**Hand-over after the visit: motorized guillotine shear for sheet metal**

The customer runs a ventilation and cladding workshop. One operator cuts blanks and strips from 1000 x 2000 mm stock sheets and needs both hands on the sheet. Similar shops have asked for the same, so plan for 60 machines a year.

**Work**
- Mild steel up to 3 mm thick and 400 N/mm2, across the full 2000 mm; thinnest sheet 0.8 mm.
- At least 30 strokes a minute, single or continuous.
- Strips from 10 to 650 mm, set to the millimetre against a stop behind the blade.
- Blanks up to 2000 mm long, gauged from the front and cut square.
- Cut pieces must come back to the operator at the front.
- Somebody will feed too thick a sheet one day. The operator must be able to free it without dismantling anything.

**Place**
- Indoor workshop, level concrete floor, grinding dust in the air. Electrical equipment to IP54.
- Table 820 mm above the floor, to match the sheet trolleys.
- Floor space 3.0 m along the blade by 3.8 m, with any doors shut. No higher than 1.4 m, so that the foreman sees across the hall.
- Set down in one lift by a 2 t crane.
- Supply: 400 V three-phase, 16 A, through a five-pole IEC 60309 coupler.

**Safety**
- Openings at the front to ISO 13857, yet the operator must see the cutting line to cut to a scribed mark.
- The customer fences the rear himself. His gate switch has two channels and an M12 four-pole plug. No stroke may start while the gate is open or the plug is out.

## Design

**What a 3 mm cut asks for**

1. **Rake of 2 degrees.** With a shear strength of 0.8 x 400 = 320 N/mm2, a raked blade needs 0.5 x 3² x 320 / tan 2° = 41 kN. At 1 degree it would need 82 kN, and every rod and bearing would carry twice the load. The price is stroke: the edge rises 71 mm over the 2032 mm between the side stops. I choose 88 mm, which leaves 2.8 mm of overlap at the left stop, where the cut ends.

2. **Two rods pull the beam down from a shaft under the table.**
   - Hydraulic cylinders lose. Each must carry almost the full 41 kN when the cut is at its end, which at 160 bar takes 2560 mm². Two of them over 88 mm in one second need 27 l/min, or 7.2 kW without an accumulator.
   - An overhead crank loses too. With the same rods its shaft would lie about 1200 mm up, where the lamp for the cutting line belongs.
   - From below, the rods cut in tension, where they cannot buckle.

3. **A brake motor without flywheel or clutch.** One cut takes at most 41 kN x 71 mm = 2.9 kJ, so a flywheel would need only 1.6 kW on average at 34 strokes. But it would put its stored energy into a jam, and it could not simply be reversed. A 4 kW gearmotor can be reversed to back the beam out.

**From motor to blade**

4. **Chain 16B, 14 to 51 teeth.** The gearmotor's 124 rpm becomes 34 strokes a minute. The throw is 43 mm, so a cut needs about 41 kN x 0.043 m = 1760 N m, or 1800 N m with the rods' slant. The drive gives 1060 N m steadily and 2120 N m for the half second of a cut. The chain pulls 1800 / 0.206 = 8.7 kN.

5. **Rods of 20 mm S355 plate.** They stand 2208 mm apart. A cut at a side stop puts 96 % of the force, 39 kN, on one rod. Its big end runs on a sealed ball bearing of 170 x 215 mm, static rating 78 kN. The shaft is 70 mm thick, with spherical roller units outside the frames and a bush in the middle.

6. **A box beam.** A 39 mm front plate, an 8 mm bent back, a 90 x 20 chord below and a 60 x 30 chord inside the roof make the box. A shelf behind stiffens it against the force that parts the blades. The beam is 172 mm deep at mid-length. Twice that, with the lamp as far above it as now, would reach the 1.4 m limit. The middle bows up by an estimated 1.5 to 1.8 mm in a full cut, but the blade passes 38 mm below the lower edge there, so the sheet still parts.

7. **Straight guides, adjustable blade gap.** Eight bronze gibs hold the two sliders front and rear, and two bronze pads hold them sideways. The lower front gibs are fixed, the other six adjustable. The gap is 0.25 mm as built, for thick sheet. Eighteen fine screws behind the lower blade tip it closer for thin sheet, and true the gap along its length.

**Frame and table**

8. **Welded plate.** Each side wall is 10 mm plate bent to a channel, with rod and eccentric inside it. The bed is a 40 x 325 mm plate on edge, which a cut in mid-span stresses to 41 000 x 2060 / 4 / 704 000 = 30 N/mm2, screw holes apart. Frames and table beam are welded together before machining, so shaft bores, guide seats and blade seat come true to each other. Knobs on the columns take the crane's slings.

**Holding, measuring, catching the sheet**

9. **The hold-down is also the finger guard.** Two springs of 80 N/mm press about 4.5 kN on 3 mm sheet. The beam lifts the hold-down again by two pins. Its sole is crowned 0.7 mm, so that it also presses in the middle. The operator sees the cutting line through 6 mm slots in a guard on top.

10. **Back gauge on the beam.** Two 30 mm round racks carry it, and one shaft with two pinions keeps it parallel. A turn of the dial is 110 mm, so one tick is one millimetre.

11. **Squaring arm and pull-out support.** The arm has a scale and a sliding stop, and two dowels keep it square. The support reaches 300 mm further out under large sheets.

12. **Chute at 30 degrees.** It runs from behind the blade to the front, lined with stainless sheet. Its ridge lies 350 mm behind the cutting line, beyond the centre of the widest strip. An S355 tube under the ridge catches the falling offcuts.

13. **Control.** A cam and sensor stop the beam at the top; a second sensor, 25 degrees on, locks out an overrun. A foot switch leaves both hands free. A current relay trips on too thick a sheet, and the selector's "back" position reverses the motor.

**Making 60 a year**

- Plates and covers: laser or flame cut, and bent where needed. This needs no patterns or dies, but asks for flat blanks and open bends.
- Frame and beam: welded, stress-relieved, then milled and bored in few settings.
- Shaft, eccentrics, pins, sprockets: turned and milled from C45 or 42CrMo4, fits ground.
- Blades: D2, hardened and ground, two cutting edges each.
- Gibs, side pads, greased bushes: cast bronze, machined.
- The arm's post, frame ribs, small blocks: sawn stock.
- Bought: gearmotor, chain, bearings, switchgear, lamp, foot switch, levers, screws.

**Order of assembly**

1. Weld, machine and paint the frame; screw in the lower blade.
2. Fit the hold-down's bolts and springs while the frames are empty.
3. Set eccentrics with their rods in the frames, push the shaft through, key it and bolt on its bearings.
4. Fit pads and rear and lower gibs, lower the beam in, push in the chilled wrist pins.
5. Fit hold-down and upper front gibs, pull-out support, gearmotor and chain; set the blade gap.
6. Mount trays, lamp and cabinet; wire them.
7. Fit covers, chute, gauge and arm.

**Check against the brief**

- 2000 mm width: met, 2032 mm between the stops. Cut quality at 3 mm: to be tested. The middle of the edge may move up to 0.16 mm from the lower blade (estimate).
- 0.8 mm sheet: to be tested, with the gap closed towards 0.05 mm.
- 30 strokes a minute: met in continuous running, 34. Single strokes stop and start each time, for which 60/30 - 60/34 = 0.24 s is too short: missed. The drive must be faster and so larger, yet still run on the 16 A supply. The motor's heating is to be tested.
- Strips 10 to 650 mm: the gauge's travel is met, 5 to 770; wide strips of thin sheet: missed. At 650 mm, 0.8 mm sheet sags by 1.5 x 0.000077 x 650⁴ / (210 000 x 0.8²) = 153 mm, and the stop's face ends 38 mm below the table, so the sheet passes under it. A support behind the blade must carry the sheet to the stop, then give way to the cut strip. Accuracy to the millimetre to be tested. The dial drifts 0.3 mm over its range. It is set from behind, inside the fence, which costs a walk and a reset.
- Blanks to 2000 mm: met, 235 to 2200. Squareness: to be tested; the arm's post stands unanchored.
- Pieces returned to the front: to be tested. The widest strips have their centre 650 / 2 = 325 mm behind the cutting line, 25 mm before the chute's ridge at 350 mm. Over a ridge at 290 mm, strips from about 580 mm might tip to the rear. At the bottom of the stroke the gauge's dial clears the ridge by 90 mm. A wide offcut that lands on one point of the ridge may bend its tube (estimate), whose section must be worked out for that blow before release.
- Table 820 mm: met.
- Space: met, 2.61 x 3.4 m with gauge and arm stop at their far ends, and 1.23 m high.
- 2 t crane: met for mass. The pieces add up to an estimated 1379 kg, to be weighed. How level the machine hangs from its two knobs: to be tested. The squaring arm is mounted afterwards.
- Supply: met for the inlet and the running motor, 8.3 A; starts and cutting peaks on a 16 A fuse: to be tested.
- ISO 13857: missed at the chute, where an arm can reach up through some 105 mm under the bed, 335 mm from the cutting edge; 850 mm are asked. A cover over the chute must bring that opening forward until the reach is at least 850 mm. That takes 850 - 335 = 515 of the 550 mm of chute before the bed, so whether twisted strips still pass, and pieces can be lifted out over the lip, is to be tested. Other openings, and the view of a scribed mark: to be tested. Gaps are 6 mm under the hold-down, 7 mm over the side stops and 4 mm behind the sight guard.
- Rear gate: wired as a condition for every stroke; to be tested.
- Freeing a jam: to be tested. There is no shear pin, and a stall near one end may put an estimated 125 kN on one rod. That is above its bearing's 78 kN, so the bearing must be checked afterwards. The big ends need roller bearings of the same size, rated at least 1.5 times the stall load, which the larger drive may raise; their seals and sideways hold are to be worked out.
- IP54: intended for cabinet, motor and foot switch, to be tested. The inlet is an IP67 one, since the usual IP44 would miss; the coupler to match comes with the machine, for the hall's cable. The lamp's housing is open below, so the batten in it is a closed one, IP54.
- 60 a year: not costed.

The model that follows doesn't have the faster drive, the sheet support, the cover over the chute and the roller bearings yet. These four, and the ridge tube's section still to be worked out, hold up its release.

design.py (build123d, millimetres) builds the pieces and their assembly, and ends with product, the parts list, where each made piece names the folder of its shop programs. Its other words: bodies: what moves as one, the first standing still; joins: how the copies of a body hold; joints: a tree, each at 0 in the pose drawn; after: joints that move first; stops: copies that meet at the end of a range; loops: pins that close a linkage; couples: gears, screws, belts and cables; followers: pushed along until they touch; springs: their two ends; cables: drawn only; order: each copy with the way it comes from, and how far; show: about six seconds of the product at work; along: threaded on before the wire is fixed; digs: goes into the ground; in_place: wound, tied or threaded where it sits; yearly: how many are made in a year; spec: the ratings, loads, sizes and flows of such a product; drives: what moves each axis; tools: tool points with their payload; harnesses: wires and cables with their ends, holds and runs, cut to length; tolerances: datums, sizes and fits that matter, by piece. Part 1 of 7:

FILE: design.py
"""Motorized guillotine shear, 2030 x 3 mm.

x runs along the blades, y to the rear from the cutting line, z up from the floor. Of two copies the first is the left one.
The plates of a weldment share its datum: side frame (inner face, cutting line, floor), table (middle of the lower
cutting edge), blade beam (middle of the upper cutting edge). All other pieces stand on their own seat or axis.
"""

from functools import cache
from itertools import cycle
from math import acos, atan2, ceil, cos, degrees, pi, radians, sin, sqrt, tan

from build123d import *


X, Y, Z = Vector(1, 0, 0), Vector(0, 1, 0), Vector(0, 0, 1)
ORIGIN = Vector(0, 0, 0)
LEFT, RIGHT = SIDES = (-1, 1)
CUT = Mode.SUBTRACT
CLEAR = {4: 4.5, 5: 5.5, 6: 6.6, 8: 9, 10: 11, 12: 13.5, 16: 17.5}  # ISO 273 clearance holes
PITCH = {4: 0.7, 6: 1, 8: 1.25, 10: 1.5, 12: 1.75, 16: 2, 20: 2.5}  # ISO 261 coarse threads
CORE = {4: 3.3, 6: 5, 8: 6.8, 10: 8.5, 12: 10.2, 16: 14}  # ISO 2306 tap drills
COUNTERBORE = {8: 15}  # DIN 974-1
LOCK_WASHER = {8: (8.4, 13, 0.8), 10: (10.5, 16, 1), 12: (13, 18, 1), 20: (21, 30, 1.5)}  # ribbed safety washers, pressed flat
SLIDE_FIT, RUN_FIT = 0.04, 0.1
GUIDE_BUSH_FIT, BUSH_FIT, PIN_FIT, THICK_PIN_FIT = 0.05, 0.07, 0.02, 0.04  # interferences
JOURNAL_FIT, BIG_END_FIT, WRIST_FIT = 0.03, 0.04, 0.04  # interferences
EDGE_BREAK, THIN_EDGE_SHARE = 0.5, 0.2  # the chamfer on cut edges that a hand meets; on thin sheet, its share of the thickness
CLINCH_HOLE, CLINCH_SHANK, CLINCH_D, CLINCH_H = 5.4, 0.9, 7.9, 2  # self-clinching nut M4

# Side frames
INNER, FRAME_W, WALL, WALL_BEND = 1050, 80, 10, 15
OUTER, POCKET = INNER + FRAME_W, FRAME_W - WALL
FRONT, COLUMN_FRONT, REAR = -435, -45, 255
TABLE_Z, COLUMN_TOP = 820, 1120
SHOULDER_Z, SHOULDER_ROUND = TABLE_Z + WALL, 6
ARCH_Y, ARCH_Z = (-305, 115), 62
FOOT_W, FOOT_L, FOOT_T, FOOT_TOE, ANCHOR_OUT = 90, 250, 15, 40, 50
ANCHOR_D, ANCHOR_H, ANCHOR_WASHER_D, ANCHOR_WASHER_T = 12, 35, 44, 4  # only what stands above the floor
KNOB_Y, KNOB_Z, KNOB_CENTRE = -5, 1085, (5, 6)
FRAME_RIB_L, FRAME_RIB_T, FRAME_RIB_Y = 220, 20, (-400, -240)
TRAY_H, TRAY_LAP, SHEET = 32, 3, 2
TAB_W, TAB_L, TAB_T = 24, 30, 10
COVER_Z, COVER_SEAM_Y, COVER_LAP, FRAME_FLOOR_T = (110, 600), -55, 10, 4
FLOOR_NOTCH, PAN, PAN_Y, PAN_SCREW_PITCH, OIL_HOLE_AT, OIL_HOLE_D = (46, 350), (420, 70, 44), -25, 380, (-290, 400), 6
REAR_TAB_Y, FRONT_TAB_Y = REAR - WALL - TAB_L / 2, FRONT + WALL + TAB_L / 2
REAR_TAB_Z, FRONT_TAB_Z, COLUMN_TAB_Z, SEAM_SCREW_Z = (175, 365, 570), (175, 365), (630, 1100), (185, 415)
CABLE_WAY_Y, CABLE_WAY_Z, SENSOR_WAY_Z, CABLE_WAY_D, CONDUIT_D, CONDUIT_WALL = -230, 775, 740, 32, 25, 1.5
MOTOR_CABLE_D, SENSOR_CABLE_D, CORD_D, BUNDLE_D, LOOM_D, GROMMET_LIP, GROMMET_SQUEEZE = 10.2, 4.7, 7, 15, 9, 4, 0.45
CONDUIT_X, CONDUIT_HOLE, CONDUIT_EDGE = {LEFT: (-INNER - 3, 640), RIGHT: (900, OUTER + 8)}, CONDUIT_D + 0.4, 0.3
TIE_BRIDGE, TIE_SLOT, FRAME_TIE_Y, FRAME_TIE_Z, TABLE_TIE_X = (50, 5, 8), (10, 3), -360, (520, 650), 780

# Beam guides; a gib's length and the pitch of its screws
SLIDER_X, SLIDER_W, SLIDER_Z, SLIDER_EDGE = (2, 40), 130, (620, 1080), 2
GIB_ROOM, GUIDE_T, GUIDE_BOTTOM, GUIDE_STEP_Z = 15, 20, 560, 760
GUIDE_Y = (-GIB_ROOM - GUIDE_T / 2, SLIDER_W + GIB_ROOM + GUIDE_T / 2)
STAY_Y, STAY_Z = (GUIDE_Y[1] + GUIDE_T / 2, REAR - WALL), (795, 1035)
GIB_T, GIB_X, GIB_MIDDLE, GIB_GROOVE, GIB_LAND = 13, (SLIDER_X[0], 46), sum(SLIDER_X) / 2, (4, 1), 8
GIB_PIN_D, GIB_PIN_L, GIB_PIN_OUT, GIB_PIN_X, GIB_PIN_DROP = 8, 20, 6, 13, 55  # so far under a short gib's adjuster
GIB_PIN_WAY = GIB_PIN_D + 2 * RUN_FIT
SIDE_PAD_AT, SIDE_PAD_L, SIDE_PAD_HEX, SIDE_PAD_D, SIDE_PAD_NECK, SIDE_PLAY = (SLIDER_W / 2, 960), 40, (36, 10), 42, (17.7, 4), 0.2
UPPER_GIB, SHORT_GIB_L, LOWER_GIB, GIB_SEAT = (220, 80), 160, (140, 110), 2
UPPER_GIB_Z, SHORT_GIB_Z, FRONT_GIB_Z, LOWER_GIB_Z = 915, 715, 1010, 675
REAR_ADJUSTER_Z = (SHORT_GIB_Z, UPPER_GIB_Z - UPPER_GIB[1] / 2, UPPER_GIB_Z + UPPER_GIB[1] / 2)
ADJUSTER_X, ADJUSTER_D, ADJUSTER_PITCH, ADJUSTER_HEX, PLUG_D = 34, 20, 1.5, (17, 6), 14
FRONT_ADJUSTER_L, REAR_ADJUSTER_L = 50, 40
ADJUSTER_NOSE, ADJUSTER_SEAT = (18, 4), 2
GREASE_Z, GREASE_CROSS_D, UPPER_NIPPLE_Z, GREASE_Y, EYE_BOLT_Y = (710, FRONT_GIB_Z), 9, 1064, SLIDER_W / 2, 35
SLOT_GUARD_T, SLOT_GUARD_Z = 10, (LOWER_GIB_Z + LOWER_GIB[0] / 2 + 5, FRONT_GIB_Z - SHORT_GIB_L / 2 - 5)
WIPER_H, WIPER_T, BAFFLE_Z, BAFFLE_T, BAFFLE_GAP = 20, 6, 900, 4, 4

# Table, heights from its top
TOP_T, TOP_Y = 10, (-425, -30)
GROOVE_PITCH, GROOVE_R, GROOVE_DEPTH = 10, 5, 0.15
GROOVE_Y = range(-90, TOP_Y[0] + GROOVE_PITCH, -GROOVE_PITCH)
ENGRAVE, GRAVER_ANGLE = 0.3, 60
CHEEK_T, CHEEK_FRONT = 20, FRONT + WALL
BED_HALF, BED_Y, BED_BOTTOM, BED_CORNER = INNER - CHEEK_T, (-70, -30), -335, (60, 30)
SEAT_BOTTOM, SEAT_BACK = -98, -0.5
APRON_T, APRON_BEND, APRON_LEG, APRON_BOTTOM = 8, 10, 80, -113
TABLE_RIB_X, TABLE_RIB_T, TABLE_RIB_BOTTOM = (-450, 0, 450), 10, -110
FENCE_X, SIDE_STOP_W, SIDE_STOP_T, SIDE_STOP_END, FENCE_SCREW_IN = 1016, 30, 10, -35, 10
SIDE_STOP_TICK_Y, SIDE_STOP_TICK_L, SIDE_STOP_PITCH = -50, 10, 10
SIDE_STOP_SCREW_Y = {LEFT: (-380, -90), RIGHT: (-190, -90)}

# Blades and blade beam, heights from the middle of the upper cutting edge
BLADE_L, BLADE_H, BLADE_T, BLADE_RELIEF, BLADE_GAP, RAKE = 2055, 60, 15, 2, 0.25, 2  # the gap is 0.2 when the cut pulls the sliders onto their front gibs
BLADE_SCREW_SINK, SCREW_TIP_ROOM = 1.5, 6
BLADE_HOLES, BLADE_PITCH = 17, 115
BLADE_HOLE_X = [(k - BLADE_HOLES // 2) * BLADE_PITCH for k in range(BLADE_HOLES)]
GAP_SCREW_D, GAP_SCREW_PITCH, GAP_SCREW_L, GAP_SCREW_WAY, GAP_SCREW_ASIDE, GAP_SCREW_Z = 10, 1, 70, 12, 30, -22
GAP_SCREWS = [Vector(x + s * GAP_SCREW_ASIDE, -BLADE_T, GAP_SCREW_Z) for x in BLADE_HOLE_X for s in SIDES if s * x >= 0]  # their tips, from the lower edge
EDGE_Z = 870
BEAM_HALF, BEAM_Y, BEAM_TOP, BEAM_BOTTOM, BEAM_ROUND = INNER + SLIDER_X[0], (1, 40), 180, 8, 12
BACK_T, BACK_BEND = 8, 10
CHORD_Y, CHORD_T, VENT_D = (BEAM_Y[1], SLIDER_W), 20, 8
TOP_CHORD_W, TOP_CHORD_T = 60, 30
SHELF_HALF, SHELF_REAR, SHELF_TOP, SHELF_T = 1044, 245, 162, 5
NAME_PLATE, NAME_PLATE_Z = (220, 82), 125
LIFT_PIN_X, LIFT_PIN_D = 1037, 20
RAKED = Rot(0, RAKE, 0)
TABLE, BEAM = Pos(0, 0, TABLE_Z), Pos(0, 0, EDGE_Z)
EDGE = BEAM * RAKED

# Hold-down, heights from the table
HOLD_LIFT, HOLD_SPARE, STRIP_T, HOLD_FOOT_T = 6, 2, 4, 10
HOLD_HALF, HOLD_Y, HOLD_TOP = 1046, (-47, -32), 125
HOLD_FOOT_HALF, HOLD_FOOT_Y, HOLD_FOOT_Z = 1012, (-78, -8), HOLD_LIFT + STRIP_T
HOLD_CROWN, STRIP_L = (0, 0.45, 0.7, 0.7, 0.45, 0), 404  # the foot's underside, at even steps along it
SIGHT_GUARD_T, SIGHT_GUARD_FRONT, SIGHT_SLOT, SIGHT_SLOT_Y, SIGHT_SLOT_PITCH, SIGHT_SLOTS = 3, -51, (40, 6), -27, 10, 31  # slots to a bay
SIGHT_BAYS, SIGHT_BAY_PITCH, SIGHT_LAND, SIGHT_BEVEL = 6, 330, 16, (12, 34)
SIGHT_BAY_X = [(k - (SIGHT_BAYS - 1) / 2) * SIGHT_BAY_PITCH for k in range(SIGHT_BAYS)]
SIGHT_SCREWS = [((k - SIGHT_BAYS / 2) * SIGHT_BAY_PITCH, sum(HOLD_Y) / 2, HOLD_TOP) for k in range(SIGHT_BAYS + 1)]
NOSE_HALF, NOSE_T = 945, 3
NOSE = [(HOLD_Y[0] - 1, 123), (-145, 90), (-145, 60), (HOLD_Y[0] - 1.1, 23)]
HOLD_BLOCK_X, HOLD_BLOCK_W, HOLD_BLOCK_Z = (-60, 20), 50, 48
CATCH_W, CATCH_L, CATCH_T = 40, 44, 10
BOLT_Y, BOLT_D, BOLT_THREAD = HOLD_Y[0] - HOLD_BLOCK_W / 2, 25, 20
BOSS_L, BOLT_BUSH_D, BOLT_TIP, BOLT_TAIL, BOLT_RELIEF = 60, 32, 15, 45, (16.4, 6)
PARK_HOLE_D, PARK_HOLE_Z, CATCH_GUARD_T, HOLD_TOE_Z = 8, WALL + 5, 5, SIDE_STOP_T + HOLD_LIFT + 1
SPRING_D, SPRING_WIRE, SPRING_COILS, SPRING_L, SPRING_FREE, SPRING_SEAT_T = 54, 9, 9, 125, 156, 8
SPRING_Z = -BOSS_L - SPRING_L

# Eccentric shaft
SHAFT_Y, SHAFT_Z, SHAFT_D, SHAFT_HALF = -45, 292, 70, 1200
SHAFT_SPAN_D, SHAFT_SPAN = 69, (60, 965)
PAD_D, PAD_T = 228, 8
BEARING_D, BEARING_SPIGOT, BEARING_CIRCLE, BEARING_BOSS, BEARING_LOCK_Z, BEARING_NIPPLE = 215, 150, 177, 24, 51, (-75, 0, 28)  # housing FC 214
BEARING_LOCKS = [Rot(0, 0, angle) * Pos(0, 0, BEARING_LOCK_Z) for angle in (0, 120)]
THROW, ROD_L, ROD_T, ROD_W, WRIST_Y, WRIST_D = 43, 465, 20, 60, 60, 50
ROD_BUSH_L, FIXTURE_X = 22, (160, 380)  # the bush stands out as a thrust face; two holes hold the rod on the mill
JOURNAL_D, JOURNAL_L, INNER_RING_D, BIG_END_BORE, BALL_D = 170, 22, 184, 215, 12  # ball bearing 61834
BALL_CIRCLE = (JOURNAL_D + BIG_END_BORE) / 2
COLLAR_D, COLLAR_T, COLLAR_RUN_OUT, BUSH_WALL = 180, 4, 1, 5
BIG_END_D, BIG_END_SHIFT, SMALL_END_D, SMALL_END_SHIFT, ROD_BLEND = 310, 25, 110, 10, 80
RETAINER_D, RETAINER_BORE, RETAINER_T, RETAINER_CIRCLE, RETAINER_THREAD = 254, 203, 3, 238, 9
RETAINER_RECESS = BIG_END_BORE + 1, (JOURNAL_L - ROD_T) / 2
HUB_X, HUB_D, HUB_L, FLANGE_D, FLANGE_T, HUB_SCREW_Z = INNER + 1, 110, 27, 170, 11, 7
FLANGE_CIRCLE, FLANGE_ANGLES, HUB_RELIEF, JOURNAL_RELIEF = 140, (60, 120, 180, 240, 300), (108, 4), (169, 3)
SHAFT_KEY, SHAFT_KEY_DEPTH, HUB_KEY_DEPTH, KEYWAY_CORNER = (20, 12, 63), 7.5, 4.9, 0.5  # DIN 6885
KEY_ANGLES, KEYWAY_L, FILLER_T, FILLER_SCREW = (0, 90), 2 * SHAFT_KEY[2] + SHAFT_KEY[0] + 1, 6, 35
KEEPER_D, KEEPER_T, KEEPER_CIRCLE, KEEPER_ANGLES = 182, 3, 150, (0, 120, 240)
WRIST_HEAD_D, WRIST_HEAD_T, WRIST_CIRCLE, WRIST_RELIEF, JACK_ANGLES = 96, 8, 72, (47.4, 3), (0, 180)
WRIST_BOSS_D, WRIST_BOSS_T, WRIST_TIP = 100, 16, 2  # the pin stands so far out of its bush
ECCENTRIC_L, WRIST_X = HUB_L + FLANGE_T + COLLAR_T + JOURNAL_L, BEAM_HALF - WRIST_BOSS_T - WRIST_HEAD_T
ROD_X = HUB_X + ECCENTRIC_L - JOURNAL_L / 2
WRIST_L, WRIST_SEAT_L, OFFSET = HUB_X + ECCENTRIC_L + WRIST_TIP - WRIST_X, INNER + SLIDER_X[1] - WRIST_X, WRIST_Y - SHAFT_Y
WRIST_Z = SHAFT_Z + sqrt((ROD_L + THROW) ** 2 - OFFSET**2)
STROKE = WRIST_Z - SHAFT_Z - sqrt((ROD_L - THROW) ** 2 - OFFSET**2)
SHAFT = Vector(0, SHAFT_Y, SHAFT_Z)
DEAD_CENTRE = (Vector(0, WRIST_Y, WRIST_Z) - SHAFT).normalized()
CAM_R, CAM_LOBE_R, CAM_LOBE_W, CAM_T, CAM_SET, SENSOR_GAP, SENSOR_D, SENSOR_L = 110, 155, 60, 5, 12, 1.5, 18, 75
SENSOR_X, SENSOR_R = HUB_X + HUB_L - CAM_T / 2, CAM_LOBE_R + SENSOR_GAP
SENSOR_BRACKET_R, SENSOR_BRACKET_T, SENSOR_ANGLES = 211, 4, (0, 25)  # top dead centre, and the most that the brake may overrun it
NIPPLE_D, NIPPLE_SEAT, GREASE_WAY_D, BUSH_GROOVE = 6, 8, 4, 1
FLUSH_NIPPLE_D, FLUSH_NIPPLE_H = 8, 3
SLEEVE_D, SLEEVE_L, MID_POST, MID_PLATE, MID_PLATE_Z, MID_BASE = 96, 70, (30, 90), (100, 160, 15), 35, (100, 360)
MID_STUDS, MID_ANCHOR_PITCH = (66, 126), 280

# Gearmotor and chain, ISO 606 16B-1
MOTOR = Vector(0, -300, 595)
MOTOR_FLANGE_D, MOTOR_FLANGE_T, MOTOR_SPIGOT, MOTOR_CIRCLE, MOTOR_SHAFT_D, MOTOR_SHAFT_L = 200, 12, 130, 165, 40, 80
MOTOR_KEY, MOTOR_KEY_DEPTH, PINION_KEY_DEPTH, MOTOR_KEY_Z = (12, 8, 70), 5, 3.3, 42  # DIN 6885
GEARBOX_END, STATOR_Z, COWL_END, MOTOR_D, TERMINAL_BOX_Z, TERMINAL_BOX_OUT = -320, (-630, -345), -805, 210, -450, 155
MOTOR_GLAND, EYE_BOSS_Z, EYE_BOSS_D = (112, -76, TERMINAL_BOX_Z + 25), -532, 28
SUMP, SUMP_ROUND, SUMP_FACE, SUMP_BOLTS = 135, 25, GEARBOX_END - 5, [(s * 84, 112) for s in SIDES]
SUMP_END, OIL_PLUG = -100, (0, 124)
COWL_SCREW_ANGLES, COWL_SCREW_Z, GRILLE_PITCH, GRILLE_R = (45, 135, 225, 315), STATOR_Z[0] - 12, 12, (20, 74)
MOTOR_RPM, SMALL_TEETH, LARGE_TEETH, SMALL_PHASE = 124, 14, 51, 3
MOTOR_KEY_WAY = DEAD_CENTRE.rotate(Axis.X, SMALL_PHASE)
CHAIN_PITCH, ROLLER_D, CHAIN_INSIDE, LINK_H, LINK_T, SPROCKET_T = 25.4, 15.88, 17, 21, 4, 16
CHAIN_PIN_D, CHAIN_PIN_L = 8.3, 36
TOOTH_TAPER, FIXTURE_CIRCLE, SPROCKET_RECESS = (10, 2.5), 320, 2
SPROCKET_WEB_Z, DOWEL_D, DOWEL_L, DOWEL_ANGLES = HUB_L - SPROCKET_T + SPROCKET_RECESS, 16, 26, (150, 210)
CHAIN_X = HUB_X + SPROCKET_WEB_Z + SPROCKET_T / 2
SMALL_HUB_D, SMALL_HUB_Z, SMALL_SCREW_Z = 75, (-27, 38), 22
SMALL_BORE = MOTOR_SHAFT_D + SLIDE_FIT  # F7, since the gearmotor's shaft is k6 as sold
SMALL_SCREWS = [(X, MOTOR_SHAFT_D / 2 - MOTOR_KEY_DEPTH + MOTOR_KEY[1]), (Y, MOTOR_SHAFT_D / 2)]  # their sides, and the radii of their tips
SHOE_D, SHOE_L, SHOE_PLAY, SHOE_ALONG, SHOE_TRAVEL, SHOE_SLOT_W = 60, 40, 0.3, 0.3, 60, 15
SHOE_HUB_D, SHOE_COLLAR, SHOE_PLATE_W, SHOE_PLATE_T = 30, (42, 4), 30, 4
GEAR_COVER_X, GEAR_COVER_Y = (712, INNER - 7), -410
GEAR_COVER = [(CHEEK_FRONT, -115), (CHEEK_FRONT, -235), (GEAR_COVER_Y, -255), (GEAR_COVER_Y, -363), (BED_Y[1], -363), (BED_Y[1], -300)]
GEAR_COVER_SCREWS = [Vector(INNER - 13, y, z) for y, z in ((CHEEK_FRONT, -128), (GEAR_COVER_Y, -270))]
GEAR_COVER_REAR_X, GEAR_COVER_REAR_Z = (750, 930), -315

# Back gauge, square to the raked edge
BAR_X, BAR_Z, BAR_D, BAR_STOP_D, BAR_STOP_T = 720, 30, 30, 45, 5
CLAMP_W, CLAMP_L, CLAMP_SCREW_X, CLAMP_SLIT, CLAMP_RELIEF = 70, 70, -25, 2, 3
CLAMP_Z, CLAMP_HEAD_ROOM = (BEAM_BOTTOM - BAR_Z, BLADE_H - BAR_Z), 9
GAUGE_AT, GAUGE_RANGE = 175, (5, 770)
CARRIAGE_Y, CARRIAGE_L, CARRIAGE_W, CARRIAGE_LEDGE, CARRIAGE_NOSE_D = 400, 100, 50, 35, 42
CARRIAGE_LEDGE_Z, CARRIAGE_BLEND, CARRIAGE_EDGE = -7, 8.5, 2
CARRIAGE_TOP, CARRIAGE_OUT = {LEFT: 36, RIGHT: 28}, {LEFT: 25, RIGHT: 45}
CARRIAGE_NOSE = CARRIAGE_Y - (GAUGE_AT - GAUGE_RANGE[0]) - BEAM_Y[1] - CLAMP_L
BAR_Y = (BEAM_Y[1] + 2, CARRIAGE_Y + CARRIAGE_L / 2 + GAUGE_RANGE[1] - GAUGE_AT)
MODULE, PINION_TEETH, PINION_W, PINION_HUB_L, BACKLASH = 1.75, 20, 20, 14, 0.2
RACK_PITCH, RACK_LINE, RACK_GAPS, PRESSURE_ANGLE = pi * MODULE, 11.5, range(-35, 113), radians(20)
RACK_TIP, RACK_HALF_GAP = RACK_LINE + MODULE, RACK_PITCH / 4 + MODULE * tan(PRESSURE_ANGLE)
# The teeth's ends are chamfered by a 90 degree cone, whose point runs through each gap on a ramp to either side
TOOTH_BREAK, TOOTH_RAMP = 0.1, tan(radians(30))
TOOTH_VEE = sqrt(1 - TOOTH_RAMP ** 2)  # the slope of the chamfers along the bar
TOOTH_RAMP_Z = TOOTH_BREAK + RACK_HALF_GAP * TOOTH_VEE - sqrt((BAR_D / 2) ** 2 - RACK_TIP ** 2) * TOOTH_RAMP - RACK_TIP  # where the ramps meet
DIAL_TURN = RACK_PITCH * PINION_TEETH  # 109.96, so that a dial of whole millimetres is true within 0.3 over the gauge's range
BAR_TICK_Y = [CARRIAGE_L / 2 + k * DIAL_TURN - GAUGE_AT for k in range(1, round(GAUGE_RANGE[1] / DIAL_TURN))]
BAR_TICK = [(y, BAR_D / 2 + z) for y, z in ((0, -ENGRAVE), (3, 5 * ENGRAVE), (-3, 5 * ENGRAVE))]
PINION_DROP, PINION_PIN_Z = RACK_LINE + MODULE * PINION_TEETH / 2, (PINION_W + PINION_HUB_L) / 2
GAUGE_SHAFT_D, GAUGE_JOURNAL_D, PINION_PIN_D = 25, 16, 4
PINION_ROOM_D, PINION_ROOM_L = 41, (CARRIAGE_W + PINION_W) / 2 + 0.5
DIAL_D, DIAL_W, DIAL_HUB_L, DIAL_SCREW_Z, DIAL_TICKS = 160, 24, 40, 32, round(DIAL_TURN)
DIAL_RIM, DIAL_WEB, DIAL_HUB_D, DIAL_SPOKES, DIAL_SPOKE_W, DIAL_TICK_L = 16, 8, 50, 3, 16, [7] * 5 + [13] + [7] * 4
DIAL_ROUND, DIAL_BLEND = 5, 4
DIAL_X = BAR_X + CARRIAGE_OUT[RIGHT] + 0.5
INDEX_PLATE, INDEX_X, INDEX_PITCH = (26, 100, 3), 31, 70
STOP_ROD_D, STOP_ROD_FLAT, STOP_FLAT_L, STOP_COLLAR_L, STOP_ROD_SCREW_Y = 25, 8, 50, 45, GAUGE_AT + 50
STOP_ROD_DROP = {RIGHT: 65, LEFT: 65 + 2 * BAR_X * tan(radians(RAKE))}  # the rail lies level
RAIL_L, RAIL, FACE_T, FACE_H, FACE_UP = 2020, (60, 40, 6), 10, 50, 8
FACE_SCREW_X, FACE_SCREW_Z = range(-960, 961, 320), -22
LEVER_STUD, LEVER_OPEN = 25, 90
END_WASHER_D, END_WASHER_T = 34, 4

# Pull-out support, heights from the table
PULL_BAR_X, PULL_BAR_Y, PULL_BAR, PULL_CAP_T = (-1018, 978), -527, (50, 30, 3), 2
PULL_ROD_X, PULL_ROD_Z, PULL_ROD_D = (-815, 560), -41, 25
PULL_NUT_D, PULL_NUT_L, STOP_PIN_D, STOP_PIN_SEAT = 20, 12, 6, 12
PULL_ROD_END, PULL_TRAVEL, PULL_GUIDE_T, PULL_SLEEVE, PULL_BUSH = -40, 300, 60, (40, 65), (28, 20)
PULL_GUIDE_Y, PULL_STOP_Y, PULL_GROOVE, BRAKE_Y = PULL_ROD_END - PULL_TRAVEL - 2, -28, (8, 4.5), -45  # stop and brake from the guide's rear
PULL_GUIDE_X, BRAKE_D, BRAKE_PAD_L, BRAKE_SCREW_L = (-25, 55), 8, 10, 12
BRAKE_PAD_X, BRAKE_WIRE, BRAKE_COILS, BRAKE_FREE = PULL_ROD_D / 2 - RUN_FIT, 1.2, 9, 27
BRAKE_SPRING_L = PULL_GUIDE_X[1] - BRAKE_SCREW_L - BRAKE_PAD_L - BRAKE_PAD_X

# Squaring arm, from the foot of its guiding face
ARM = Pos(FENCE_X, 0, TABLE_Z)
ARM_Y, ARM_W, ARM_H, ARM_SCREW_Y, ARM_SCREW_SEAT = (-2250, -235), 70, 55, (-410, -250), 41
ARM_DOWEL_D, ARM_DOWEL_L, ARM_DOWEL_X, ARM_DOWEL_Y = 12, 24, 12, (-390, -270)  # they keep the arm square
SLOT_X, SLOT_THROAT, SLOT_ROOM, SLOT_DEPTH = 48, 12, (19, 8), 20  # T-slot 12, DIN 650
SCALE_X, SCALE_W, SCALE_PLAY, SCALE_T, SCALE_PITCH, SCALE_TICK_L = 29, 16, 0.5, 1, 1, [11] + [4] * 4 + [7] + [4] * 4
SCALE_Y, SCALE_REPEAT = (-2240, -240), 50
LEDGE_X, LEDGE_T, LEDGE_END, LEDGE_SCREW_Y = (-30, ARM_W), 15, FRONT - 2, range(-2200, -500, 550)
ARM_STOP_Y, ARM_STOP_L, ARM_STOP_T, ARM_LEVER_STUD, T_NUT_W = -760, 50, 15, 32, 18
FINGER_X, FINGER_GAP, TENON_W, TENON_H, TENON_GAP = (-SLOT_X - 22, -SLOT_X - 0.5), 0.1, SLOT_THROAT - RUN_FIT, 4, 20
ARM_RELIEF = (INNER - FENCE_X - 1, WALL + 1)  # clears the frame's shoulder
SLOT_PIN_Y = ARM_Y[1] - (ARM_STOP_L - T_NUT_W - STOP_PIN_D) / 2
POST_X, POST_Y, POST_W, POST_WALL = 22, -1845, 100, 4
POST_HEAD, POST_HEAD_PITCH = (104, 165, 10), 135
POST_HOLE_D, POST_HOLE_PITCH, POST_HOLE_DROP = 7, 66, 28
POST_PLATE, POST_PLATE_Z, POST_BASE, POST_STUDS = (135, 145, 12), 55, (160, 205), (108, 118)

# Chute: lip, low bend, ridge and rear flange of its upper face
CHUTE = [(-562, 110), (-545, 60), (350, 585), (382, 565)]  # the ridge lies beyond the middle of the widest strip
CHUTE_HALF, CHUTE_NOTCH_X, CHUTE_NOTCH_W, HOOK_X, HOOK_T = 1035, (-770, 0, 770), 150, 1015, 20
CHUTE_SEAM_X, CHUTE_PANEL_T, CHUTE_PANEL_RUN = -220, 1, (5, 1029)
CHUTE_FOOT_X, CHUTE_FOOT_Y, CHUTE_FOOT = (CHUTE_NOTCH_X[0], -65, 65, CHUTE_NOTCH_X[-1]), 100, (20, 30)  # under the gaps in the lip
CHUTE_LOW = Pos(0, *CHUTE[1])
CHUTE_LINE = [(y - CHUTE[1][0], z - CHUTE[1][1]) for y, z in CHUTE]
CHUTE_SLOPE = atan2(CHUTE_LINE[2][1], CHUTE_LINE[2][0])
CHUTE_UP = Vector(0, cos(CHUTE_SLOPE), sin(CHUTE_SLOPE))
RIDGE_W, RIDGE_WALL, RIDGE_RUN = 40, 4, 1011  # the tube under the ridge, so far up the slope
BRACKET_X, BRACKET_T, BRACKET_H, BRACKET_Z, BRACKET_SCREW_X = (-44, 45), 20, 25, 490, (12, 32)

# Lamp over the cutting line, from the top front edge of its housing
LAMP = Pos(0, -70, 1230)
LAMP_HALF, LAMP_CAP_T, THIN_SHEET = 1034, 3, 1.5
LAMP_SECTION = [(0, -98), (0, 0), (95, 0), (95, -67), (82, -85)]
LAMP_SCREW_Y, LAMP_SCREW_Z, LAMP_SCREW_PITCH = -13, 1142, 30
LUMINAIRE_Y, LUMINAIRE_L, LUMINAIRE_H, LUMINAIRE_PITCH, LAMP_GLAND_Z = 48, 1600, 60, 1570, -24
LAMP_LID, LAMP_LID_AT, LAMP_LID_SCREWS = (90, 48), (975, -32), [(-35, -14), (35, 14)]

# Cabinet, from the middle of its back: u to the rear, v up, w outward
CABINET_Y, CABINET_Z, CABINET_L, CABINET_H, CABINET_D, DOOR_D, DOOR_GAP = -100, 630, 630, 400, 250, 20, 4
CABINET_GAP, GASKET, GASKET_W, GASKET_T, SEAL_T, SEAL_OUT, SEAL_IN = 2, (590, 370), 15, 3, 6, 1.5, 6  # both sponges are squeezed by a third
CABINET = Plane((OUTER + CABINET_GAP, CABINET_Y, CABINET_Z), x_dir=Y, z_dir=X).location
DOOR_FACE = CABINET_D + DOOR_GAP + DOOR_D
CABINET_SCREWS, DEVICE_W, DEVICE_HOLE, MAIN_SWITCH_V = (460, 290), 155, 22.5, -8
STOP_BUTTON_U, SELECTOR_U, RESET_U, LAMP_GLAND_AT, PEDAL_GLAND_AT = -200, -95, 60, (110, 80), (-200, 200)
SWITCH_BODY, CONTACT_BLOCK = (54, 66, 62), (30, 40, 44)
REAR_STOP_V, FENCE_SOCKET_U, FENCE_SOCKET_NECK = 140, 200, 12
GUARD_U, GUARD_W, GUARD_WALL = (-175, 290), 20, 1.5
INLET_V, INLET_W, INLET_SCREWS, INLET_TILT = 40, 105, (60, 70), 15
COUPLER_HINGE, COUPLER_HINGE_L, COUPLER_LID_D, COUPLER_LID_T, COUPLER_LID_OPEN = (42, 38), 24, 70, 8, 105
HINGE_D, HINGE_L, HINGE_OUT, HINGE_V = 12, 30, 8, (-130, 130)
LOCK_U, LOCK_DEPTH, TONGUE_T, LOCK_KEEPER = -275, 28, 3, (20, 40)
DOOR_SWITCH_U, DOOR_SWITCH_W, DOOR_SWITCH_BODY, DOOR_SWITCH_HEAD, DOOR_SWITCH_PITCH = -260, 30, (-50, 6), 10, 20  # EN 50047
PLUNGER_D, PLUNGER_TIP, PLUNGER_TRAVEL, SWITCH_BLOCK = 10, 36, (-2, 4), (40, 16, 10)
PLATE, PLATE_V, PLATE_SCREWS, STANDOFF_L, STANDOFF_D = (560, 290), -30, (530, 260), 12, 8.7
DIN_RAIL_L, DIN_RAIL_V, DIN_RAIL_PITCH, DIN_RAIL = 480, (68, -100), 460, (35, 7.5)
DUCT, DUCT_V, DUCT_PITCH, DUCT_WINDOWS = (480, 45, 80), -33, 400, (-100, -60, -40, 0)
DUCT_LID_T, DUCT_BARB, DUCT_BARB_Z = 1.2, 0.5, (-10, -7)
PLATE_FACE = STANDOFF_L + SHEET
TERMINAL_PITCH, EARTH_SLOTS = 6.2, (5, 18, 19, 20, 21)
CABINET_TIE_U, CABINET_TIE_V, LOOM_TIE_U = 297, (-110, -20, 70), 160
EARTH_STUD_U, EARTH_STUD_V, EARTH_STUD_W, LUG_T, EARTH_LUGS = 250, -60, 190, 1, (2, 1, 1)
EARTH_BOSS_AT, EARTH_BOSS_D, EARTH_BOSS_L = (170, 130), 16, 40
TOOTHED_WASHER, SEALING_WASHER, CABINET_SPACER, DUCT_LID_U = (6.4, 11, 0.7), (8, 16, 2), (8.4, 24, CABINET_GAP), (-170, 180)
TERMINAL_U = [-120 + TERMINAL_PITCH * k for k in range(22)]
# Switchgear: width, height, depth, rail, places along it
SWITCHGEAR = {
    "Motor protection switch": (45, 90, 80, 0, [-190]),
    "Contactor": (45, 78, 88, 0, [-140, -60, 0]),
    "Current relay": (18, 90, 70, 0, [-100]),
    "Control breaker": (18, 85, 70, 0, [40]),
    "Power supply": (40, 90, 100, 0, [70]),
    "Safety controller": (45, 101, 120, 0, [120]),
    "Terminal": (6, 48, 40, 1, [u for k, u in enumerate(TERMINAL_U) if k not in EARTH_SLOTS]),
    "Earth terminal": (6, 48, 40, 1, [TERMINAL_U[k] for k in EARTH_SLOTS]),
    "End clamp": (6, 44, 34, 1, [TERMINAL_U[0] - TERMINAL_PITCH, TERMINAL_U[-1] + TERMINAL_PITCH]),
}
HAND_WORKED = ("Motor protection switch", "Control breaker")

# Foot switch, from the middle of its mouth
PEDAL = Pos(200, -808, 0) * Rot(0, 0, -25)
HOOD_W, HOOD_L, HOOD_H, HOOD_BOSS, PEDAL_PIVOT, PEDAL_L, PEDAL_TRAVEL = 145, 180, 120, (64, 50, 10), (132, 36), 110, 8
HOOD_WINDOW = (25, 105), (32, 78), 12
PEDAL_GLAND = (HOOD_W / 2 + 20, HOOD_L - 18, 20)


# Features


def block(x, y, z, mode=Mode.ADD):
    """A box between two values on each axis."""
    with Locations((min(x), min(y), min(z))):
        Box(abs(x[1] - x[0]), abs(y[1] - y[0]), abs(z[1] - z[0]), align=Align.MIN, mode=mode)


def about(size, middle=0):
    return middle - size / 2, middle + size / 2


def facing(point, way, x_dir=None):
    """A place whose z points along way."""
    return Plane(point, x_dir=x_dir, z_dir=way).location


def rounds(points, way, d, length, mode=Mode.ADD):
    """Cylinders that start at the points and run along way."""
    with Locations(*[facing(point, way) for point in points]):
        Cylinder(d / 2, length, align=(Align.CENTER, Align.CENTER, Align.MIN), mode=mode)


def drill(points, way, d, depth):
    rounds(points, way, d, depth, CUT)


def tap(points, way, thread, depth):
    """Blind threads; their core holes are three pitches deeper."""
    drill(points, way, thread, depth)
    drill(points, way, CORE[thread], depth + ceil(3 * PITCH[thread]))


def lead_in(points, way, d, edge=1):
    """Chamfers the mouths of holes."""
    with Locations(*[facing(point, way) for point in points]):
        Cone(d / 2 + edge, d / 2, edge, align=(Align.CENTER, Align.CENTER, Align.MIN), mode=CUT)


def countersink(points, way, thread, depth, sunk=0):
    """Clearance holes for ISO 10642 screws, whose heads lie flush or so far under the face."""
    drill(points, way, CLEAR[thread], depth)
    lead_in(points, way, thread, 0.62 * thread + sunk)


def corners(pitch, z=0, middle=(0, 0)):
    return [(middle[0] + i * pitch[0] / 2, middle[1] + k * pitch[1] / 2, z) for i in SIDES for k in SIDES]


def circle_of(d, z=0, angles=(45, 135, 225, 315)):
    return [(d / 2 * cos(radians(a)), d / 2 * sin(radians(a)), z) for a in angles]


def outline(points):
    """A face from corners (u, v) or (u, v, radius)."""
    spots, ends, edges = [Vector(*p[:2]) for p in points], [], []
    for k, (point, spot) in enumerate(zip(points, spots)):
        radius = point[2] if len(point) > 2 else 0
        back, on = (spots[k - 1] - spot).normalized(), (spots[(k + 1) % len(spots)] - spot).normalized()
        half = radians(back.get_angle(on)) / 2
        ends.append((spot + back * radius / tan(half), spot + on * radius / tan(half)))
        if radius:
            edges.append(Edge.make_three_point_arc(ends[k][0], spot + (back + on).normalized() * (radius / sin(half) - radius), ends[k][1]))
    edges += [Edge.make_line(ends[k - 1][1], ends[k][0]) for k in range(len(ends))]
    return Face(Wire(edges))


def bent(line, t, radius):
    """The section of a bent sheet: one face follows line, and the metal lies to its right."""
    spots = [Vector(*p) for p in line]
    ways = [(b - a).normalized() for a, b in zip(spots, spots[1:])]
    near, far = [], []
    for spot, before, after in zip(spots, [ways[0], *ways], [*ways, ways[-1]]):
        turn = before.cross(after).Z
        other = spot + (before + after).cross(Z) * t / (1 + before.dot(after))
        radii = (0, 0) if abs(turn) < 1e-9 else (radius, radius + t) if turn > 0 else (radius + t, radius)
        near.append((spot.X, spot.Y, radii[0]))
        far.append((other.X, other.Y, radii[1]))
    return outline(near + far[::-1])


def oblong(x, y, radius):
    return outline([(x[0], y[0], radius), (x[1], y[0], radius), (x[1], y[1], radius), (x[0], y[1], radius)])


def along_x(section, span, mode=Mode.ADD, place=Location()):
    """Extrudes a section drawn in (y, z)."""
    plane = Plane(place * Plane.YZ.offset(min(span)).location)
    extrude(plane * section, abs(span[1] - span[0]), dir=plane.z_dir, mode=mode)


def along_y(section, span, mode=Mode.ADD):
    """Extrudes a section drawn in (x, z)."""
    extrude(Plane.XZ.offset(-min(span)) * section, abs(span[1] - span[0]), dir=Y, mode=mode)


def along_z(section, span, mode=Mode.ADD):
    """Extrudes a section drawn in (x, y)."""
    extrude(Plane.XY.offset(min(span)) * section, abs(span[1] - span[0]), dir=Z, mode=mode)


def turned(points, mode=Mode.ADD):
    """Revolves a half section drawn in (r, z) about z."""
    revolve(Plane.XZ * outline(points), Axis.Z, mode=mode)


def relief(d, width, start):
    """A round groove down to d, in which a grinding wheel runs out; it lies above start, a point on its axis."""
    with BuildSketch(Plane(start, x_dir=X, z_dir=-Y), mode=Mode.PRIVATE) as groove:
        with Locations((d, width / 2)):
            SlotOverall(d, width)
    revolve(groove.sketch, Axis(start, Z), mode=CUT)


def ring(bore, d, span, edge=0.5):
    """A turned ring or, with no bore, a bar, with chamfered ends."""
    (low, high), r, hole = span, d / 2, bore / 2
    inside = [(hole + edge, high), (hole, high - edge), (hole, low + edge), (hole + edge, low)] if bore else [(0, high), (0, low)]
    turned([(r - edge, low), (r, low + edge), (r, high - edge), (r - edge, high), *inside])


def ticks(places, lengths):
    """Engraves vee grooves into the face z = 0 of each place, from its origin along its x; they take the lengths in turn."""
    half = 2 * ENGRAVE * tan(radians(GRAVER_ANGLE / 2))
    vee = Plane.YZ * outline([(-half, ENGRAVE), (0, -ENGRAVE), (half, ENGRAVE)])
    add([Location(place) * Solid.extrude(vee, X * length) for place, length in zip(places, cycle(lengths))], clean=False, mode=CUT)


def folded_box(length, width, height, t):
    """A floor on z = 0 with four walls folded up at a radius of one thickness, and relieved corners."""
    a, b, bend, gap = length / 2, width / 2, 2 * t, 0.2
    along_x(bent([(b, height), (b, 0), (-b, 0), (-b, height)], t, t), about(length - 2 * bend))
    along_y(bent([(a, height), (a, 0), (-a, 0), (-a, height)], t, t), about(width - 2 * bend))
    for s in SIDES:
        block(about(length), (s * b, s * (b - t)), (bend, height))
        block((s * a, s * (a - t)), about(width - 2 * (t + gap)), (bend, height))


def cut_edges(sheet, t):
    """The square edges round both faces of a sheet of that thickness, without those of its holes."""
    normals = {}
    for face in sheet.faces():
        for edge in face.outer_wire().edges():
            normals.setdefault(edge, []).append(face.normal_at(edge @ 0.5))
    return [edge for edge, sides in normals.items() if len(sides) == 2 and round(sides[0].dot(sides[1]), 3) == 0 and round(edge.length, 3) != t]


def dressed(blank, t, met=lambda edge: True):
    """A blank of that thickness, with a chamfer on the cut edges that a hand meets."""
    with BuildPart() as piece:
        add(blank)
        chamfer([edge for edge in cut_edges(piece.part, t) if met(edge)], min(EDGE_BREAK, THIN_EDGE_SHARE * t))
    return piece.part


def dressed_box(blank, t):
    """A folded box, with a chamfer on its rim and on the outer edges at its corners."""
    end, _, top = blank.bounding_box().max

    def met(edge):
        x, _, z = edge @ 0.5
        return z > top / 2 and 0 in (round(z - top, 3), round(abs(x) - end, 3))

    return dressed(blank, t, met)


def grease_way(point, way, depth, thread=NIPPLE_D):
    """The thread of a nipple, whose core hole leads on."""
    drill([point], way, thread, NIPPLE_SEAT)
    drill([point], way, CORE[thread], depth)


def key_shape(width, length, floor, height, z, mode=Mode.ADD, angle=0):
    """A round-ended key or its slot, along z on a shaft, at that angle from its +x side."""
    plane = Plane(Rot(0, 0, angle) * Plane.YZ.offset(floor).location)
    with BuildSketch(plane, mode=Mode.PRIVATE) as slot:
        with Locations((0, z)):
            SlotOverall(length, width, rotation=90)
    extrude(slot.sketch, height, dir=plane.z_dir, mode=mode)


def hub_keyway(width, floor, span, angle=0):
    """Through a bore about z, at that angle from its +x side."""
    along_z(Rot(0, 0, angle) * oblong((0, floor), about(width), KEYWAY_CORNER), span, CUT)


# Side frames


def side_wall_blank(side):
    with BuildPart() as wall:
        along_z(bent([(0, REAR), (FRAME_W, REAR), (FRAME_W, FRONT), (0, FRONT)], WALL, WALL_BEND), (FOOT_T, COLUMN_TOP))
        block((0, FRAME_W), (FRONT, COLUMN_FRONT), (TABLE_Z, COLUMN_TOP), CUT)
        along_x(oblong(ARCH_Y, (0, ARCH_Z), 10), (0, FRAME_W), CUT)
        drill([(POCKET, SHAFT_Y, SHAFT_Z)], X, BEARING_SPIGOT, WALL)
        drill([(POCKET, SHAFT_Y + u, SHAFT_Z + v) for u, v, _ in circle_of(BEARING_CIRCLE)], X, 16, WALL)
        drill([(ADJUSTER_X, REAR, z) for z in REAR_ADJUSTER_Z], -Y, PLUG_D, WALL)
        drill([(x, REAR, BRACKET_Z) for x in BRACKET_SCREW_X], -Y, 8, WALL)
        drill([(POCKET, *SIDE_PAD_AT)], X, ADJUSTER_D, WALL)
        if side == RIGHT:
            drill([(POCKET, y, z) for y, z, _ in corners(CABINET_SCREWS, middle=(CABINET_Y, CABINET_Z))], X, 8, WALL)
            drill([(POCKET, CABLE_WAY_Y, CABLE_WAY_Z)], X, CABLE_WAY_D, WALL)
        else:
            mirror(about=Plane.YZ, mode=Mode.REPLACE)
    return wall.part


def open_wall_edge(edge):
    """Feet, shoulder, tray and column front cover the others."""
    x, y, z = (round(v, 3) for v in edge @ 0.5)
    return z not in (FOOT_T, TABLE_Z, COLUMN_TOP) and (abs(x), y) != (POCKET, COLUMN_FRONT)


def make_left_side_wall():
    return dressed(side_wall_blank(LEFT), WALL, open_wall_edge)


def make_right_side_wall():
    return dressed(side_wall_blank(RIGHT), WALL, open_wall_edge)


def shoulder_blank(side):
    """The hole round the guide bolt is the oil cup of its bush."""
    with BuildPart() as plate:
        along_z(outline([(0, FRONT), (FRAME_W, FRONT, WALL_BEND + WALL), (FRAME_W, COLUMN_FRONT), (0, COLUMN_FRONT)]), (TABLE_Z, SHOULDER_Z))
        fillet([e for e in plate.edges().group_by(Axis.Z)[-1] if e.center().X > 1 and e.center().Y < COLUMN_FRONT - 1], SHOULDER_ROUND)
        drill([(POCKET / 2, BOLT_Y, TABLE_Z)], Z, BOLT_BUSH_D + 2, WALL)
        if side == LEFT:
            mirror(about=Plane.YZ, mode=Mode.REPLACE)
    return plate.part

def shoulder(side):
    """Its edge beside the table is broken."""
    return dressed(shoulder_blank(side), WALL, lambda edge: abs(edge.center().X) < 1 and edge.center().Z > TABLE_Z + 1)


def make_left_shoulder():
    return shoulder(LEFT)


def make_right_shoulder():
    return shoulder(RIGHT)


def make_column_front():
    with BuildPart() as plate:
        block((0, POCKET), about(WALL), (TABLE_Z, COLUMN_TOP))
        drill([(ADJUSTER_X, -WALL / 2, FRONT_GIB_Z)], Y, ADJUSTER_D + 2, WALL)
    return plate.part


def guide_holes(adjusters):
    """The first adjuster is the short gib's."""
    drill([(ADJUSTER_X, -GUIDE_T / 2, z) for z in adjusters], Y, ADJUSTER_D, GUIDE_T)
    drill([(GIB_PIN_X, -GUIDE_T / 2, adjusters[0] - GIB_PIN_DROP)], Y, GIB_PIN_D - PIN_FIT, GUIDE_T)
    tap([(POCKET / 2, 0, COLUMN_TOP)], -Z, 8, 16)


def front_guide(side):
    """Its lower half is narrow, so that the connecting rod swings past. The fixed gib's seat is milled in one setting with the lower blade's"""
    with BuildPart() as bar:
        narrow = SLIDER_X[1]
        along_y(outline([(0, GUIDE_BOTTOM), (narrow, GUIDE_BOTTOM), (narrow, GUIDE_STEP_Z, 15), (POCKET, GUIDE_STEP_Z),
                         (POCKET, COLUMN_TOP), (0, COLUMN_TOP)]), about(GUIDE_T))
        block((0, narrow), (side * (GUIDE_T / 2 - GIB_SEAT), side * GUIDE_T / 2), (GUIDE_BOTTOM, LOWER_GIB_Z + LOWER_GIB[0] / 2), CUT)
        guide_holes([FRONT_GIB_Z])
        drill([(GIB_MIDDLE, -GUIDE_T / 2, z) for z in about(LOWER_GIB[1], LOWER_GIB_Z)], Y, 8, GUIDE_T)
    return bar.part


def make_left_front_guide():
    return front_guide(LEFT)


def make_right_front_guide():
    return front_guide(RIGHT)


def make_rear_guide():
    with BuildPart() as bar:
        block((0, POCKET), about(GUIDE_T), (GUIDE_BOTTOM, COLUMN_TOP))
        guide_holes(REAR_ADJUSTER_Z)
    return bar.part


def make_guide_stay():
    """It props the rear guide against the force that parts the blades"""
    with BuildPart() as stay:
        (front, rear), corner = STAY_Y, WALL_BEND
        along_z(outline([(0, front), (POCKET - 8, front), (POCKET, front + 8), (POCKET, rear - corner), (POCKET - corner, rear), (0, rear)]), about(WALL))
    return stay.part


def make_slot_guard():
    """Between the front gibs it narrows the slot before the slider, so that no finger passes"""
    with BuildPart() as guard:
        block((0, SLIDER_X[1]), about(SLOT_GUARD_T), SLOT_GUARD_Z)
    return guard.part


def make_slider_wiper():
    """It keeps the scale that falls from the cut off the lower gib"""
    with BuildPart() as wiper:
        along_y(oblong(SLIDER_X, (0, WIPER_H), 1), about(WIPER_T))
    return wiper.part


def make_column_baffle():
    """It shuts the column outboard of the slider, over connecting rod and chain"""
    with BuildPart() as baffle:
        front, rear, step = -GIB_ROOM, SLIDER_W + GIB_ROOM, SLIDER_W - BAFFLE_GAP
        edge, notch = SLIDER_X[1] + BAFFLE_GAP, GIB_X[1] + BAFFLE_GAP
        along_z(outline([(edge, front), (POCKET, front), (POCKET, rear), (notch, rear), (notch, step, 2), (edge, step, 2)]), about(BAFFLE_T))
    return baffle.part


def make_frame_rib():
    with BuildPart() as rib:
        Box(POCKET, FRAME_RIB_T, FRAME_RIB_L)
    return rib.part


def frame_floor_blank(side):
    """It shuts the frame under the eccentric; on the right the large sprocket dips through it into the chain pan"""
    with BuildPart() as plate:
        front, rear, corner = FRONT + WALL, REAR - WALL, WALL_BEND + 1
        along_z(outline([(0, front), (side * POCKET, front, corner), (side * POCKET, rear, corner), (0, rear)]), (0, FRAME_FLOOR_T))
        if side == RIGHT:
            along_z(oblong(about(2 * FLOOR_NOTCH[0]), about(FLOOR_NOTCH[1], PAN_Y), 5), (0, FRAME_FLOOR_T), CUT)
    return plate.part


def frame_floor(side):
    """Its free edge is broken; the others are welded."""
    return dressed(frame_floor_blank(side), FRAME_FLOOR_T, lambda edge: abs(edge.center().X) < 1)


def make_left_frame_floor():
    return frame_floor(LEFT)


def make_right_frame_floor():
    return frame_floor(RIGHT)


def chain_pan_blank():
    """It guards the chain from below and catches its oil"""
    with BuildPart() as pan:
        length, width, height = PAN
        folded_box(width, length, height, SHEET)
        drill([(-width / 2, y, height - TAB_W / 2) for y in about(PAN_SCREW_PITCH)], X, CLEAR[6], SHEET)
    return pan.part


def make_chain_pan():
    return dressed_box(chain_pan_blank(), SHEET)


def make_foot():
    with BuildPart() as foot:
        half, heel = FOOT_W / 2, FOOT_TOE - FOOT_L
        along_z(outline([(-half, heel, 10), (half, heel, 10), (half, FOOT_TOE, 25), (-half, FOOT_TOE, 25)]), (0, FOOT_T))
        drill([ORIGIN], Z, CLEAR[ANCHOR_D], FOOT_T)
    return foot.part


def make_bearing_pad():
    with BuildPart() as pad:
        rounds([ORIGIN], Z, PAD_D, PAD_T)
        chamfer(pad.edges().group_by(Axis.Z)[-1], EDGE_BREAK)
        drill([ORIGIN], Z, BEARING_SPIGOT, PAD_T)
        drill(circle_of(BEARING_CIRCLE), Z, 16, PAD_T)
    return pad.part


def make_lifting_knob():
    with BuildPart() as knob:
        turned([(0, 0), (14, 0), (14, 32, 4), (25, 32, 2), (25, 42, 2), (0, 42)])
        drill([Z * 42], -Z, *KNOB_CENTRE)
    return knob.part


def make_spring_boss():
    with BuildPart() as boss:
        ring(0, SPRING_D, (0, BOSS_L))
        drill([ORIGIN], Z, BOLT_BUSH_D, BOSS_L)
    return boss.part


def make_cover_tab():
    with BuildPart() as tab:
        block(about(TAB_L), about(TAB_W), (-TAB_T, 0))
        drill([ORIGIN], -Z, 6, TAB_T)
    return tab.part


def grease_tracks(length):
    """The grooves in a gib's face as lines in (x, z): one that the slider's grease hole runs along, and two across it."""
    across = (SLIDER_X[0] + GIB_LAND, SLIDER_X[1] - GIB_LAND)
    return [[(GIB_MIDDLE, z) for z in about(length - 2 * GIB_LAND)], *[[(x, z) for x in across] for z in about(0.6 * length)]]


def grease_grooves(length):
    width, depth = GIB_GROOVE
    with BuildSketch(Plane.XZ, mode=Mode.PRIVATE) as grooves:
        for start, end in grease_tracks(length):
            SlotCenterPoint((Vector(start) + Vector(end)) / 2, end, width)
    extrude(grooves.sketch, depth, dir=-Y, mode=CUT)


def adjustable_gib(length, adjusters):
    """From its sliding face. It is screwed onto the noses of its adjusters; on a single one, a pin in its back keeps it from turning"""
    with BuildPart() as gib:
        block(GIB_X, (-GIB_T, 0), about(length))
        if len(adjusters) == 1:
            block(about(GIB_PIN_WAY, GIB_PIN_X), (-GIB_T, GIB_PIN_OUT - GIB_T), about(length), CUT)
        seats = [(ADJUSTER_X, -GIB_T, z) for z in adjusters]
        drill(seats, Y, 10, GIB_T)
        drill(seats, Y, ADJUSTER_NOSE[0], ADJUSTER_SEAT)
        grease_grooves(length)
    return gib.part


def make_upper_gib():
    return adjustable_gib(UPPER_GIB[0], about(UPPER_GIB[1]))


def make_short_gib():
    return adjustable_gib(SHORT_GIB_L, [0])


def make_lower_gib():
    """It is fixed, and narrow so that the connecting rod swings past"""
    with BuildPart() as gib:
        length, pitch = LOWER_GIB
        block(SLIDER_X, (-GIB_ROOM - GIB_SEAT, 0), about(length))
        countersink([(GIB_MIDDLE, 0, z) for z in about(pitch)], -Y, 8, GIB_ROOM + GIB_SEAT, sunk=1)
        grease_grooves(pitch - 2 * GIB_LAND)
    return gib.part


def gib_adjuster(length):
    """A hollow screw M20 x 1.5 that sets the slider's play. The gib's screw runs through it, and a nut locks it to the frame."""
    with BuildPart() as sleeve:
        (nose, nose_l), (flats, hex_l), r, hole = ADJUSTER_NOSE, ADJUSTER_HEX, ADJUSTER_D / 2, CLEAR[10] / 2
        tip = (nose - 2 * RUN_FIT) / 2
        turned([(hole, 0), (tip - 0.3, 0), (tip, 0.3), (tip, nose_l), (r, nose_l + r - tip), (r, length - 1.5), (r - 1.5, length), (hole, length)])
        with BuildSketch(Plane.XY.offset(length)):
            Circle(ADJUSTER_D)
            RegularPolygon(flats / 2, 6, major_radius=False, mode=CUT)
        extrude(amount=-hex_l, mode=CUT)
    return sleeve.part


def make_front_adjuster():
    return gib_adjuster(FRONT_ADJUSTER_L)


def make_rear_adjuster():
    return gib_adjuster(REAR_ADJUSTER_L)
